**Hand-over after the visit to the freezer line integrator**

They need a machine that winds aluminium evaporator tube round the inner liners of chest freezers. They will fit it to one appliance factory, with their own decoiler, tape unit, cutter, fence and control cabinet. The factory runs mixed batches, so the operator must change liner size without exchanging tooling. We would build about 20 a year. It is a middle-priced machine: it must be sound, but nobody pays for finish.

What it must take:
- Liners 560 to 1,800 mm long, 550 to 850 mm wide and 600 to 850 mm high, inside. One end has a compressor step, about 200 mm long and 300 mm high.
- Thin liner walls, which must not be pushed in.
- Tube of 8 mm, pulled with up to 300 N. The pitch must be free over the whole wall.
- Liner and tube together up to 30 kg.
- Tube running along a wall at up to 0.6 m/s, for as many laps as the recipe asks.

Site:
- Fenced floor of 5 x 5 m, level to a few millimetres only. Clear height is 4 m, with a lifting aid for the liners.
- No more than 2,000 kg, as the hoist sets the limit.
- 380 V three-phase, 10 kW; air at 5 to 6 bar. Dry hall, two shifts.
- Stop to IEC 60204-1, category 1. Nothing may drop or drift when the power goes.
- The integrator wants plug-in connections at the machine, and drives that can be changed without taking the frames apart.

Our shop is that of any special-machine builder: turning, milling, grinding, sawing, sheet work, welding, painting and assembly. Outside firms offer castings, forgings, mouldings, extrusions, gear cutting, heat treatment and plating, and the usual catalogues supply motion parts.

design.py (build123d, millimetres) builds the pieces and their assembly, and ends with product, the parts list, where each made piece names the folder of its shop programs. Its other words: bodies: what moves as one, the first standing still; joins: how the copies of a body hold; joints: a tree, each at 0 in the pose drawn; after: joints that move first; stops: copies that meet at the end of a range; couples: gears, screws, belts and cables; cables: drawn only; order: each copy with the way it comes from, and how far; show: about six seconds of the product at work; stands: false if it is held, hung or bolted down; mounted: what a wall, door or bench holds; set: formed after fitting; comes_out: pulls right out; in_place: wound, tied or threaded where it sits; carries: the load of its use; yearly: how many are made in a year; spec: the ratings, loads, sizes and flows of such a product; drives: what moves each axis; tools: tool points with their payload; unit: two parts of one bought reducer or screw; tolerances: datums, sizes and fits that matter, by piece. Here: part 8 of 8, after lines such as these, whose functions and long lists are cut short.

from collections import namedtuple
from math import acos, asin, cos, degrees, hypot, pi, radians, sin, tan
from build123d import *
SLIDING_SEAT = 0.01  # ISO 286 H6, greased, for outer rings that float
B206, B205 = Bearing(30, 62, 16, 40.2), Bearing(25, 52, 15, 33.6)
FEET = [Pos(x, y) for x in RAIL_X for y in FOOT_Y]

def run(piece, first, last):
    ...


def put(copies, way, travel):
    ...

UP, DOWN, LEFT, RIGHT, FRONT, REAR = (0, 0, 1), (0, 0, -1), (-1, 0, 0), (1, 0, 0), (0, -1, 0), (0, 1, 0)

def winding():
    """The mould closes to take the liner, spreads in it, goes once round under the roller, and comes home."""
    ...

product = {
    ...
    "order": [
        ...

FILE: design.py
        {"group": "left riser", "steps": [
            put(run("Riser tab", 1, 6), UP, 100),
            put(["Riser-1"], UP, 100),
            put(["Riser cap-1", "Riser cap-2"], UP, 100),
            put(["Length rail seat-1"], UP, 100),
        ]},
        put(["@left riser"], UP, 100),
        {"group": "right riser", "steps": [
            put(run("Riser tab", 7, 12), UP, 100),
            put(["Riser-2"], UP, 100),
            put(["Riser cap-3", "Riser cap-4"], UP, 100),
            put(["Length rail seat-2"], UP, 100),
        ]},
        put(["@right riser"], UP, 100),
        put(run("Screw M8x16", 49, 72), UP, 22),
        put(["Length rail-1", "Length rail-2"], UP, 100),
        put(run("Screw M5x16", 1, 68), UP, 22),
        put(["Block 20-1", "Block 20-2"], FRONT, 400),
        put(["Block 20-3", "Block 20-4"], FRONT, 180),
        put(["Block 20-5", "Block 20-6"], REAR, 400),
        put(["Block 20-7", "Block 20-8"], REAR, 180),
        put(run("Proximity switch", 6, 8), UP, 100),
        put(run("Screw M5x20", 17, 22), UP, 26),
        put(["Screw M6x8-1", "Screw M6x8-2"], UP, 14),
        {"put": ["Saddle chain end-1", "Saddle chain-1"], "in_place": "threaded"},
        {"put": ["Saddle chain end-2", "Saddle chain-2"], "in_place": "threaded"},
        put(run("Sunk screw M6x12", 5, 8), UP, 45),
        {"group": "length screw set", "steps": [
            put(["Length screw-1", "Length nut-1", "Length nut-2"], UP, 100),
            put(["Length nut bracket-1"], FRONT, 140),
            put(["Length nut bracket-2"], REAR, 140),
            put(["Screw M5x16-69", "Screw M5x16-70"], REAR, 22),
            put(["Screw M5x16-71", "Screw M5x16-72"], FRONT, 22),
            put(["Inner ring 6003-1", "Outer ring 6003-1"], FRONT, 60),
            put(["Length housing-1"], FRONT, 60),
            put(["Inner ring 6003-2", "Outer ring 6003-2"], REAR, 60),
            put(["Length housing-2"], REAR, 60),
            put(["Length coupling-1"], FRONT, 40),
        ]},
        put(["@length screw set"], UP, 160),
        put(run("Screw M8x25", 219, 222), UP, 31),
        {"group": "length motor set", "steps": [
            put(["Length motor mount-1"], UP, 100),
            put(["Mould servo stator-1", "Mould servo rotor-1"], FRONT, 50),
            put(run("Screw M5x16", 73, 76), FRONT, 22),
        ]},
        put(["@length motor set"], FRONT, 180),
        put(["Screw M8x25-223", "Screw M8x25-224"], UP, 31),
        put(["Set screw-5", "Set screw-6"], UP, 20),
        put(["Length guard-1"], UP, 100),
        {"group": "motor hood", "steps": [
            put(["Motor hood-1"], UP, 100),
            put(["Hood end-1"], FRONT, 20),
        ]},
        put(["@motor hood"], UP, 100),
        put(run("Button screw M5x10", 5, 8), UP, 16),
        put(["Saddle-1"], UP, 100),
        put(run("Screw M5x16", 77, 92), UP, 31),
        put(["Screw M6x30-1", "Screw M6x30-2"], UP, 36),
        put(["Screw M4x25-1", "Screw M4x25-2"], UP, 31),
        put(["Switch flag-1"], LEFT, 100),
        put(["Screw M6x25-1"], UP, 31),
        put(["Short rail seat-1", "Short rail seat-2", "Width rail seat-1"], UP, 100),
        put(["Width rail-1", "Width rail-2"], UP, 100),
        put(run("Screw M5x50", 1, 25), UP, 66),
        put(["Block 20-9"], RIGHT, 320),
        put(["Block 20-10", "Block 20-11"], RIGHT, 240),
        put(["Block 20-12"], LEFT, 320),
        put(["Block 20-13", "Block 20-14"], LEFT, 240),
        put(["Screw M6x8-3", "Screw M6x8-4"], UP, 14),
        {"group": "front width screw set", "steps": [
            put(["Width screw-1"], UP, 100),
            put(["Width screw pulley-1"], RIGHT, 400),
            put(["Set screw-7"], UP, 15),
            put(["Width nut-1"], RIGHT, 200),
            put(["Width nut-2"], LEFT, 200),
            put(["Width nut bracket-1"], RIGHT, 200),
            put(["Width nut bracket-2"], LEFT, 200),
            put(["Screw M5x16-93", "Screw M5x16-94"], LEFT, 22),
            put(["Screw M5x16-95", "Screw M5x16-96"], RIGHT, 22),
            put(["Inner ring 6002-1", "Outer ring 6002-1"], RIGHT, 40),
            put(["Width housing-1"], RIGHT, 40),
            put(["Inner ring 6002-2", "Outer ring 6002-2"], LEFT, 40),
            put(["Width housing-2"], LEFT, 40),
        ]},
        put(["@front width screw set"], UP, 80),
        {"group": "front width motor set", "steps": [
            put(["Width motor plate-1"], UP, 100),
            put(["Mould servo stator-2", "Mould servo rotor-2"], LEFT, 50),
            put(run("Screw M5x16", 97, 100), LEFT, 22),
            put(["Width motor pulley-1"], RIGHT, 40),
            put(["Set screw-8"], UP, 15),
        ]},
        put(["@front width motor set"], FRONT, 120),
        {"put": ["Width belt-1"], "in_place": "threaded"},
        put(run("Screw M6x25", 2, 5), UP, 31),
        put(["Screw M5x30-1", "Screw M5x30-2"], UP, 36),
        {"group": "front pulley guard", "steps": [
            put(["Pulley guard-1"], UP, 100),
            put(["Pulley guard cheek-1"], RIGHT, 20),
        ]},
        put(["@front pulley guard"], RIGHT, 60),
        {"put": ["Button screw M5x10-9", "Button screw M5x10-10"], "path": [(0, 0, -16), (120, 0, 0), (0, -300, 0)]},
        {"group": "front belt cover", "steps": [
            put(["Belt cover-1"], UP, 100),
            put(["Cover end-1"], LEFT, 20),
            put(["Cover end-2"], RIGHT, 20),
        ]},
        put(["@front belt cover"], UP, 100),
        put(["Button screw M5x10-11", "Button screw M5x10-12"], UP, 16),
        put(["Slide plate-1"], UP, 100),
        put(run("Screw M5x16", 101, 112), UP, 31),
        put(["Screw M6x20-1", "Screw M6x20-2"], UP, 31),
        put(["Long dowel-1", "Long dowel-2"], UP, 30),
        put(["Packer-1"], UP, 100),
        {"group": "front right post", "steps": [
            put(["Front post foot-1"], UP, 100),
            put(["Outer post tube-1"], UP, 100),
            put(["Inner post tube-1"], UP, 100),
            put(["Post sill-1", "Post rung-1"], FRONT, 300),
            put(["Post cap-1"], UP, 100),
            put(run("Rivet nut", 18, 25), RIGHT, 20),
            put(["Facing-1"], RIGHT, 30),
            put(run("Sunk screw M6x20", 5, 12), RIGHT, 26),
        ]},
        put(["@front right post"], UP, 100),
        put(run("Screw M10x60", 1, 4), UP, 66),
        put(["Mirrored slide plate-1"], UP, 100),
        put(run("Screw M5x16", 113, 124), UP, 31),
        put(["Screw M6x20-3", "Screw M6x20-4"], UP, 31),
        put(["Long dowel-3", "Long dowel-4"], UP, 30),
        put(["Packer-2"], UP, 100),
        {"group": "front left post", "steps": [
            put(["Front post foot-2"], UP, 100),
            put(["Outer post tube-2"], UP, 100),
            put(["Inner post tube-2"], UP, 100),
            put(["Post sill-2", "Post rung-2"], FRONT, 300),
            put(["Post cap-2"], UP, 100),
            put(run("Rivet nut", 26, 33), LEFT, 20),
            put(["Facing-2"], LEFT, 30),
            put(run("Sunk screw M6x20", 13, 20), LEFT, 26),
        ]},
        put(["@front left post"], UP, 100),
        put(run("Screw M10x60", 5, 8), UP, 66),
        put(["Saddle-2"], UP, 100),
        put(run("Screw M5x16", 125, 140), UP, 31),
        put(["Screw M6x30-3", "Screw M6x30-4"], UP, 36),
        put(["Screw M4x25-3", "Screw M4x25-4"], UP, 31),
        put(["Short rail seat-3", "Short rail seat-4", "Width rail seat-2"], UP, 100),
        put(["Width rail-3", "Width rail-4"], UP, 100),
        put(run("Screw M5x50", 26, 50), UP, 66),
        put(["Block 20-15"], LEFT, 320),
        put(["Block 20-16", "Block 20-17"], LEFT, 240),
        put(["Block 20-18"], RIGHT, 320),
        put(["Block 20-19", "Block 20-20"], RIGHT, 240),
        put(["Screw M6x8-5", "Screw M6x8-6"], UP, 14),
        {"group": "rear width screw set", "steps": [
            put(["Width screw-2"], UP, 100),
            put(["Width screw pulley-2"], LEFT, 400),
            put(["Set screw-9"], UP, 15),
            put(["Width nut-3"], LEFT, 200),
            put(["Width nut-4"], RIGHT, 200),
            put(["Width nut bracket-3"], LEFT, 200),
            put(["Width nut bracket-4"], RIGHT, 200),
            put(["Screw M5x16-141", "Screw M5x16-142"], RIGHT, 22),
            put(["Screw M5x16-143", "Screw M5x16-144"], LEFT, 22),
            put(["Inner ring 6002-3", "Outer ring 6002-3"], LEFT, 40),
            put(["Width housing-3"], LEFT, 40),
            put(["Inner ring 6002-4", "Outer ring 6002-4"], RIGHT, 40),
            put(["Width housing-4"], RIGHT, 40),
        ]},
        put(["@rear width screw set"], UP, 80),
        {"group": "rear width motor set", "steps": [
            put(["Width motor plate-2"], UP, 100),
            put(["Mould servo stator-3", "Mould servo rotor-3"], RIGHT, 50),
            put(run("Screw M5x16", 145, 148), RIGHT, 22),
            put(["Width motor pulley-2"], LEFT, 40),
            put(["Set screw-10"], UP, 15),
        ]},
        put(["@rear width motor set"], REAR, 120),
        {"put": ["Width belt-2"], "in_place": "threaded"},
        put(run("Screw M6x25", 6, 9), UP, 31),
        put(["Screw M5x30-3", "Screw M5x30-4"], UP, 36),
        {"group": "rear pulley guard", "steps": [
            put(["Pulley guard-2"], UP, 100),
            put(["Pulley guard cheek-2"], LEFT, 20),
        ]},
        put(["@rear pulley guard"], LEFT, 60),
        {"put": ["Button screw M5x10-13", "Button screw M5x10-14"], "path": [(0, 0, -16), (-120, 0, 0), (0, 300, 0)]},
        {"group": "rear belt cover", "steps": [
            put(["Belt cover-2"], UP, 100),
            put(["Cover end-3"], RIGHT, 20),
            put(["Cover end-4"], LEFT, 20),
        ]},
        put(["@rear belt cover"], UP, 100),
        put(["Button screw M5x10-15", "Button screw M5x10-16"], UP, 16),
        put(["Slide plate-2"], UP, 100),
        put(run("Screw M5x16", 149, 160), UP, 31),
        put(["Screw M6x20-5", "Screw M6x20-6"], UP, 31),
        put(["Short dowel-7", "Short dowel-8"], UP, 30),
        {"group": "rear left post", "steps": [
            put(["Rear post foot-1"], UP, 100),
            put(["Left rear post-1"], UP, 100),
            put(["Left short post-1"], UP, 100),
            put(run("Post rib", 1, 6), FRONT, 120),
            put(["Facing-3"], LEFT, 30),
            put(run("Sunk screw M6x12", 9, 16), LEFT, 18),
            put(["Short facing-1"], LEFT, 30),
            put(run("Sunk screw M6x12", 17, 22), LEFT, 18),
            put(["Step plate-1"], REAR, 30),
            put(run("Sunk screw M6x12", 23, 26), REAR, 18),
        ]},
        put(["@rear left post"], UP, 100),
        put(run("Screw M10x25", 65, 68), UP, 31),
        put(["Mirrored slide plate-2"], UP, 100),
        put(run("Screw M5x16", 161, 172), UP, 31),
        put(["Screw M6x20-7", "Screw M6x20-8"], UP, 31),
        put(["Short dowel-9", "Short dowel-10"], UP, 30),
        {"group": "rear right post", "steps": [
            put(["Rear post foot-2"], UP, 100),
            put(["Right rear post-1"], UP, 100),
            put(["Right short post-1"], UP, 100),
            put(run("Post rib", 7, 12), FRONT, 120),
            put(["Tube clamp-1"], RIGHT, 50),
            put(["Facing-4"], RIGHT, 30),
            put(run("Sunk screw M6x12", 27, 34), RIGHT, 18),
            put(["Short facing-2"], RIGHT, 30),
            put(run("Sunk screw M6x12", 35, 40), RIGHT, 18),
            put(["Clamp screw-1"], RIGHT, 40),
        ]},
        put(["@rear right post"], UP, 100),
        put(run("Screw M10x25", 69, 72), UP, 31),
        {"group": "filler slide", "steps": [
            put(["Riser tab-13", "Riser tab-14"], UP, 100),
            put(["Filler leg-1", "Filler leg-2"], UP, 100),
            put(["Filler beam-1"], UP, 100),
            put(["Filler cylinder eye-1"], UP, 100),
            put(["Filler rail seat-1"], UP, 100),
            put(["Filler cylinder-1", "Filler piston rod-1"], RIGHT, 30),
            put(["Pivot screw-1"], REAR, 50),
            put(["Liner rest-1"], UP, 100),
            put(["Screw M8x35-1", "Screw M8x35-2"], DOWN, 41),
            put(["Filler rail-1"], UP, 100),
            put(run("Screw M5x16", 173, 181), UP, 46),
            put(["Block 20-21"], RIGHT, 340),
            put(["Block 20-22"], RIGHT, 340),
            {"group": "filler frame", "steps": [
                put(["Filler plate-1"], UP, 100),
                put(["Filler lug-1"], DOWN, 100),
                put(["Filler rung-1"], UP, 100),
                put(["Filler upright-1", "Filler upright-2"], UP, 100),
                put(["Filler rung-2", "Filler rung-3"], RIGHT, 100),
                put(["Slim cap-1", "Slim cap-2"], UP, 100),
            ]},
            put(["@filler frame"], RIGHT, 340),
            put(run("Screw M5x20", 23, 30), UP, 26),
            {"group": "filler stop", "steps": [
                put(["Filler stop-1"], UP, 100),
                put(["Screw M12x50-1"], UP, 60),
            ]},
            {"put": ["@filler stop"], "path": [(80, 0, 0), (0, 0, 60)]},
            put(["Slot nut-1"], DOWN, 30),
        ]},
        put(["@filler slide"], UP, 200),
        put(run("Screw M8x16", 73, 76), UP, 22),
        {"group": "column", "steps": [
            put(run("Column pad", 1, 6), UP, 100),
            put(["Column upright-1", "Column upright-2"], UP, 100),
            put(["Column leg-1", "Column leg-2"], UP, 100),
            put(run("Column base rung", 1, 4), UP, 100),
            put(["Column strut-1", "Column strut-2"], UP, 100),
            put(["Column lower rung-1", "Column lower rung-2"], FRONT, 100),
            put(["Column upper rung-1", "Column upper rung-2"], FRONT, 100),
            put(["Upper bearing plate-1"], RIGHT, 100),
            put(["Column top rung-1", "Column top rung-2"], UP, 100),
            put(run("Column cross rung", 1, 4), LEFT, 100),
            put(["Column front rung-1"], RIGHT, 100),
            put(["Tube cap-15", "Tube cap-16"], UP, 100),
            put(["Tube cap-17", "Tube cap-18"], RIGHT, 100),
            put(["Lift rail seat-1", "Lift rail seat-2"], LEFT, 100),
            put(["Lower bearing plate-1"], RIGHT, 100),
            put(["Stop lug-1", "Stop lug-2"], LEFT, 100),
            put(["Chain stub-1"], UP, 100),
            put(["Chain hanger-1"], LEFT, 100),
            put(["Mounting pad-4", "Mounting pad-5"], FRONT, 100),
            put(["Mounting pad-6"], RIGHT, 100),
            put(["Mounting pad-7"], UP, 100),
            put(["Lift rail-1", "Lift rail-2"], LEFT, 100),
            put(run("Screw M6x25", 10, 59), LEFT, 31),
            put(["Block 25-1", "Block 25-2"], UP, 1100),
            put(["Rail clamp-1"], UP, 1100),
            put(["Block 25-3", "Block 25-4"], UP, 1100),
            put(["Buffer-1", "Buffer-2"], UP, 20),
            put(["Proximity switch-9", "Proximity switch-10"], FRONT, 100),
            put(run("Screw M5x20", 31, 34), FRONT, 60),
            put(["Connector box-2"], RIGHT, 40),
            put(["Screw M5x20-35", "Screw M5x20-36"], RIGHT, 75),
            put(["Valve block-2"], UP, 40),
            put(["Screw M5x20-37", "Screw M5x20-38"], UP, 75),
            put(["Lift housing shim-1", "Lift housing shim-2"], LEFT, 100),

            {"group": "lift screw set", "steps": [
                put(["Lift screw-1", "Lift nut-1"], UP, 100),
                put(["Lift nut bracket-1"], UP, 860),
                put(run("Screw M8x25", 225, 230), DOWN, 31),
                put(["Lift housing-1"], DOWN, 100),
                put(["Inner ring 7205-3", "Outer ring 7205-3"], DOWN, 90),
                put(["Inner ring 7205-4", "Outer ring 7205-4"], DOWN, 90),
                put(["Locknut M25-2"], DOWN, 60),
                put(["Lift retainer-1"], DOWN, 60),
                put(run("Screw M6x16", 13, 16), DOWN, 22),
                put(["Lift coupling-1"], DOWN, 40),
                put(["Lift housing-2"], UP, 50),
                put(["Buffer-3"], DOWN, 20),
                put(["Inner ring 6205-2", "Outer ring 6205-2"], UP, 50),
                put(["Circlip 25-2"], UP, 40),
            ]},
            put(["@lift screw set"], LEFT, 200),
            put(run("Screw M10x35", 1, 4), LEFT, 41),
            {"group": "lift motor set", "steps": [
                put(["Lift motor mount-1"], UP, 100),
                put(["Lift servo stator-1", "Lift servo rotor-1"], DOWN, 50),
                put(run("Screw M6x20", 9, 12), DOWN, 26),
            ]},
            put(["@lift motor set"], DOWN, 100),
            put(["Screw M8x35-3", "Screw M8x35-4"], LEFT, 41),
            put(["Set screw-11", "Set screw-12"], LEFT, 25),
            put(["Lift guard-1"], LEFT, 130),
            put(["Button screw M5x10-17", "Button screw M5x10-18"], LEFT, 16),
            put(["Earth terminal-4"], RIGHT, 15),
            put(["Screw M6x10-6"], RIGHT, 16),
            put(["Lift nut shim-1"], LEFT, 100),
            {"group": "carriage frame", "steps": [
                put(["Back plate-1"], UP, 100),
                put(["Shelf-1"], LEFT, 100),
                put(["Shelf gusset-1", "Shelf gusset-2"], UP, 100),
                put(["Head cylinder eye-1"], UP, 100),
                put(["Bank plate-1"], UP, 100),
                put(["Setting lug-1", "Setting lug-2"], UP, 100),
                put(["Entry bush-1"], RIGHT, 30),
            ]},
            put(["@carriage frame"], LEFT, 400),
            put(run("Screw M6x20", 13, 28), LEFT, 31),
            put(["Screw M6x20-37", "Screw M6x20-38"], LEFT, 31),
            put(run("Screw M8x25", 231, 234), LEFT, 31),
            put(["Hose grommet-1"], LEFT, 30),
            {"group": "chain bracket", "steps": [
                put(["Chain plate-1"], UP, 100),
                put(["Chain arm-1"], LEFT, 100),
            ]},
            put(["@chain bracket"], RIGHT, 100),
            put(["Screw M6x25-60", "Screw M6x25-61"], LEFT, 31),
            {"put": ["Lift chain end-1", "Lift chain-1"], "in_place": "threaded"},
            put(["Sunk screw M6x12-41", "Sunk screw M6x12-42"], LEFT, 18),
            put(["Sunk screw M6x12-43", "Sunk screw M6x12-44"], LEFT, 18),
            put(["Fixed roll bar-1"], UP, 40),
            put(["Fixed roll bar-2"], REAR, 40),
            put(["Pressure roll bar-1"], UP, 40),
            put(["Pressure roll bar-2"], REAR, 40),
            put(run("Screw M6x20", 29, 32), UP, 26),
            put(run("Screw M6x20", 33, 36), REAR, 26),
            put(["Setting nut-1", "Setting nut-2"], UP, 40),
            put(["Setting screw-1"], FRONT, 30),
            put(["Setting screw-2"], UP, 30),
            put(run("Roll spacer", 1, 5), UP, 30),
            put(run("Roll spacer", 6, 10), REAR, 30),
            put([*run("Roll hub", 1, 5), *run("Straightener roll", 1, 5)], UP, 30),
            put([*run("Roll hub", 6, 10), *run("Straightener roll", 6, 10)], REAR, 30),
            put(run("Screw M8x50", 1, 5), UP, 56),
            put(run("Screw M8x50", 6, 10), REAR, 56),
            put(["Roller spacer-1"], UP, 40),
            {"group": "near roller", "steps": [
                put(["Guide roller-1"], UP, 100),
                put(["Outer ring 6201-1", "Inner ring 6201-1"], DOWN, 30),
                put(["Roller spacer-2"], UP, 50),
                put(["Outer ring 6201-2", "Inner ring 6201-2"], UP, 30),
            ]},
            put(["@near roller"], UP, 60),
            put(["Screw M12x80-1"], UP, 100),
            put(["Roller spacer-3"], UP, 40),
            {"group": "far roller", "steps": [
                put(["Guide roller-2"], UP, 100),
                put(["Outer ring 6201-3", "Inner ring 6201-3"], DOWN, 30),
                put(["Roller spacer-4"], UP, 50),
                put(["Outer ring 6201-4", "Inner ring 6201-4"], UP, 30),
            ]},
            put(["@far roller"], UP, 60),
            put(["Screw M12x80-2"], UP, 100),
            put(["Head cylinder-1", "Head piston rod-1"], LEFT, 30),
            put(["Pivot screw-2"], FRONT, 50),
            put(["Linear bushing-1", "Linear bushing-2"], LEFT, 300),
            put(["Linear bushing-3", "Linear bushing-4"], LEFT, 170),
            put(run("Screw M8x25", 235, 250), DOWN, 31),
            {"group": "head", "steps": [
                put(["Head plate-1"], UP, 100),
                put(["Roller arm-1"], LEFT, 100),
                put(["Screw M8x40-1", "Screw M8x40-2"], RIGHT, 46),
                put(["Guide rod-1", "Guide rod-2"], RIGHT, 100),
                put(["Screw M10x40-1", "Screw M10x40-2"], LEFT, 46),
                put(["Roller spacer-5"], DOWN, 40),
                {"group": "laying roller", "steps": [
                    put(["Laying roller-1"], UP, 100),
                    put(["Outer ring 6201-5", "Inner ring 6201-5"], UP, 30),
                    put(["Short roller spacer-1"], DOWN, 50),
                    put(["Outer ring 6201-6", "Inner ring 6201-6"], DOWN, 30),
                ]},
                put(["@laying roller"], DOWN, 60),
                put(["Screw M12x80-3"], DOWN, 100),
                {"group": "nozzle", "steps": [
                    put(["Nozzle holder-1"], UP, 100),
                    put(["Tube nozzle-1"], RIGHT, 50),
                ]},
                put(["@nozzle"], FRONT, 60),
                put(["Screw M5x40-1", "Screw M5x40-2"], REAR, 46),
            ]},
            put(["@head"], LEFT, 450),
        ]},
        put(["@column"], RIGHT, 700),
        {"group": "guard post 1", "steps": [
            put(["Guard post foot-1"], UP, 100),
            put(["Guard post-1"], UP, 100),
            put(["Slim cap-3"], UP, 100),
        ]},
        put(["@guard post 1"], UP, 100),
        {"group": "guard post 2", "steps": [
            put(["Guard post foot-2"], UP, 100),
            put(["Guard post-2"], UP, 100),
            put(["Slim cap-4"], UP, 100),
        ]},
        put(["@guard post 2"], UP, 100),
    ],
    "show": winding(),
    # The liner is laid on step plate and filler while that is drawn in, near the middle; then the posts spread inside it and grip its walls
    "carries": [{"on": ["Slim cap-1", "Slim cap-2", "Step plate-1"], "newtons": 300}],
    # Each post is set square on its slide, and its dowel holes are then reamed through the whole stack
    "tolerances": {"together": [["Front post foot", "Packer"], *[[upper, slide_plate] for upper in ("Packer", "Front post foot", "Rear post foot")
                                                                 for slide_plate in ("Slide plate", "Mirrored slide plate")]],
                   "Pedestal": {"features": [{"at": [0, 0, B206.width], "size": [-SLIDING_SEAT, SLIDING_SEAT], "ra": 0.8}]}},
    # Anchors go through the holes of these plates into the floor, M12 at the corners of the bed's; they are not drawn
    "stands": False,
    "mounted": run("Floor plate", 1, len(FEET)) + run("Column pad", 1, 6) + run("Guard post foot", 1, 2),
    "spec": {
        "grams": 1600000,
        "volts": 380,
        "watts": 10000,
        "loads": [{"on": "Outer post tube-1", "newtons": 300, "way": LEFT}, {"on": "Laying roller-1", "newtons": 300, "way": REAR}],
    },
}
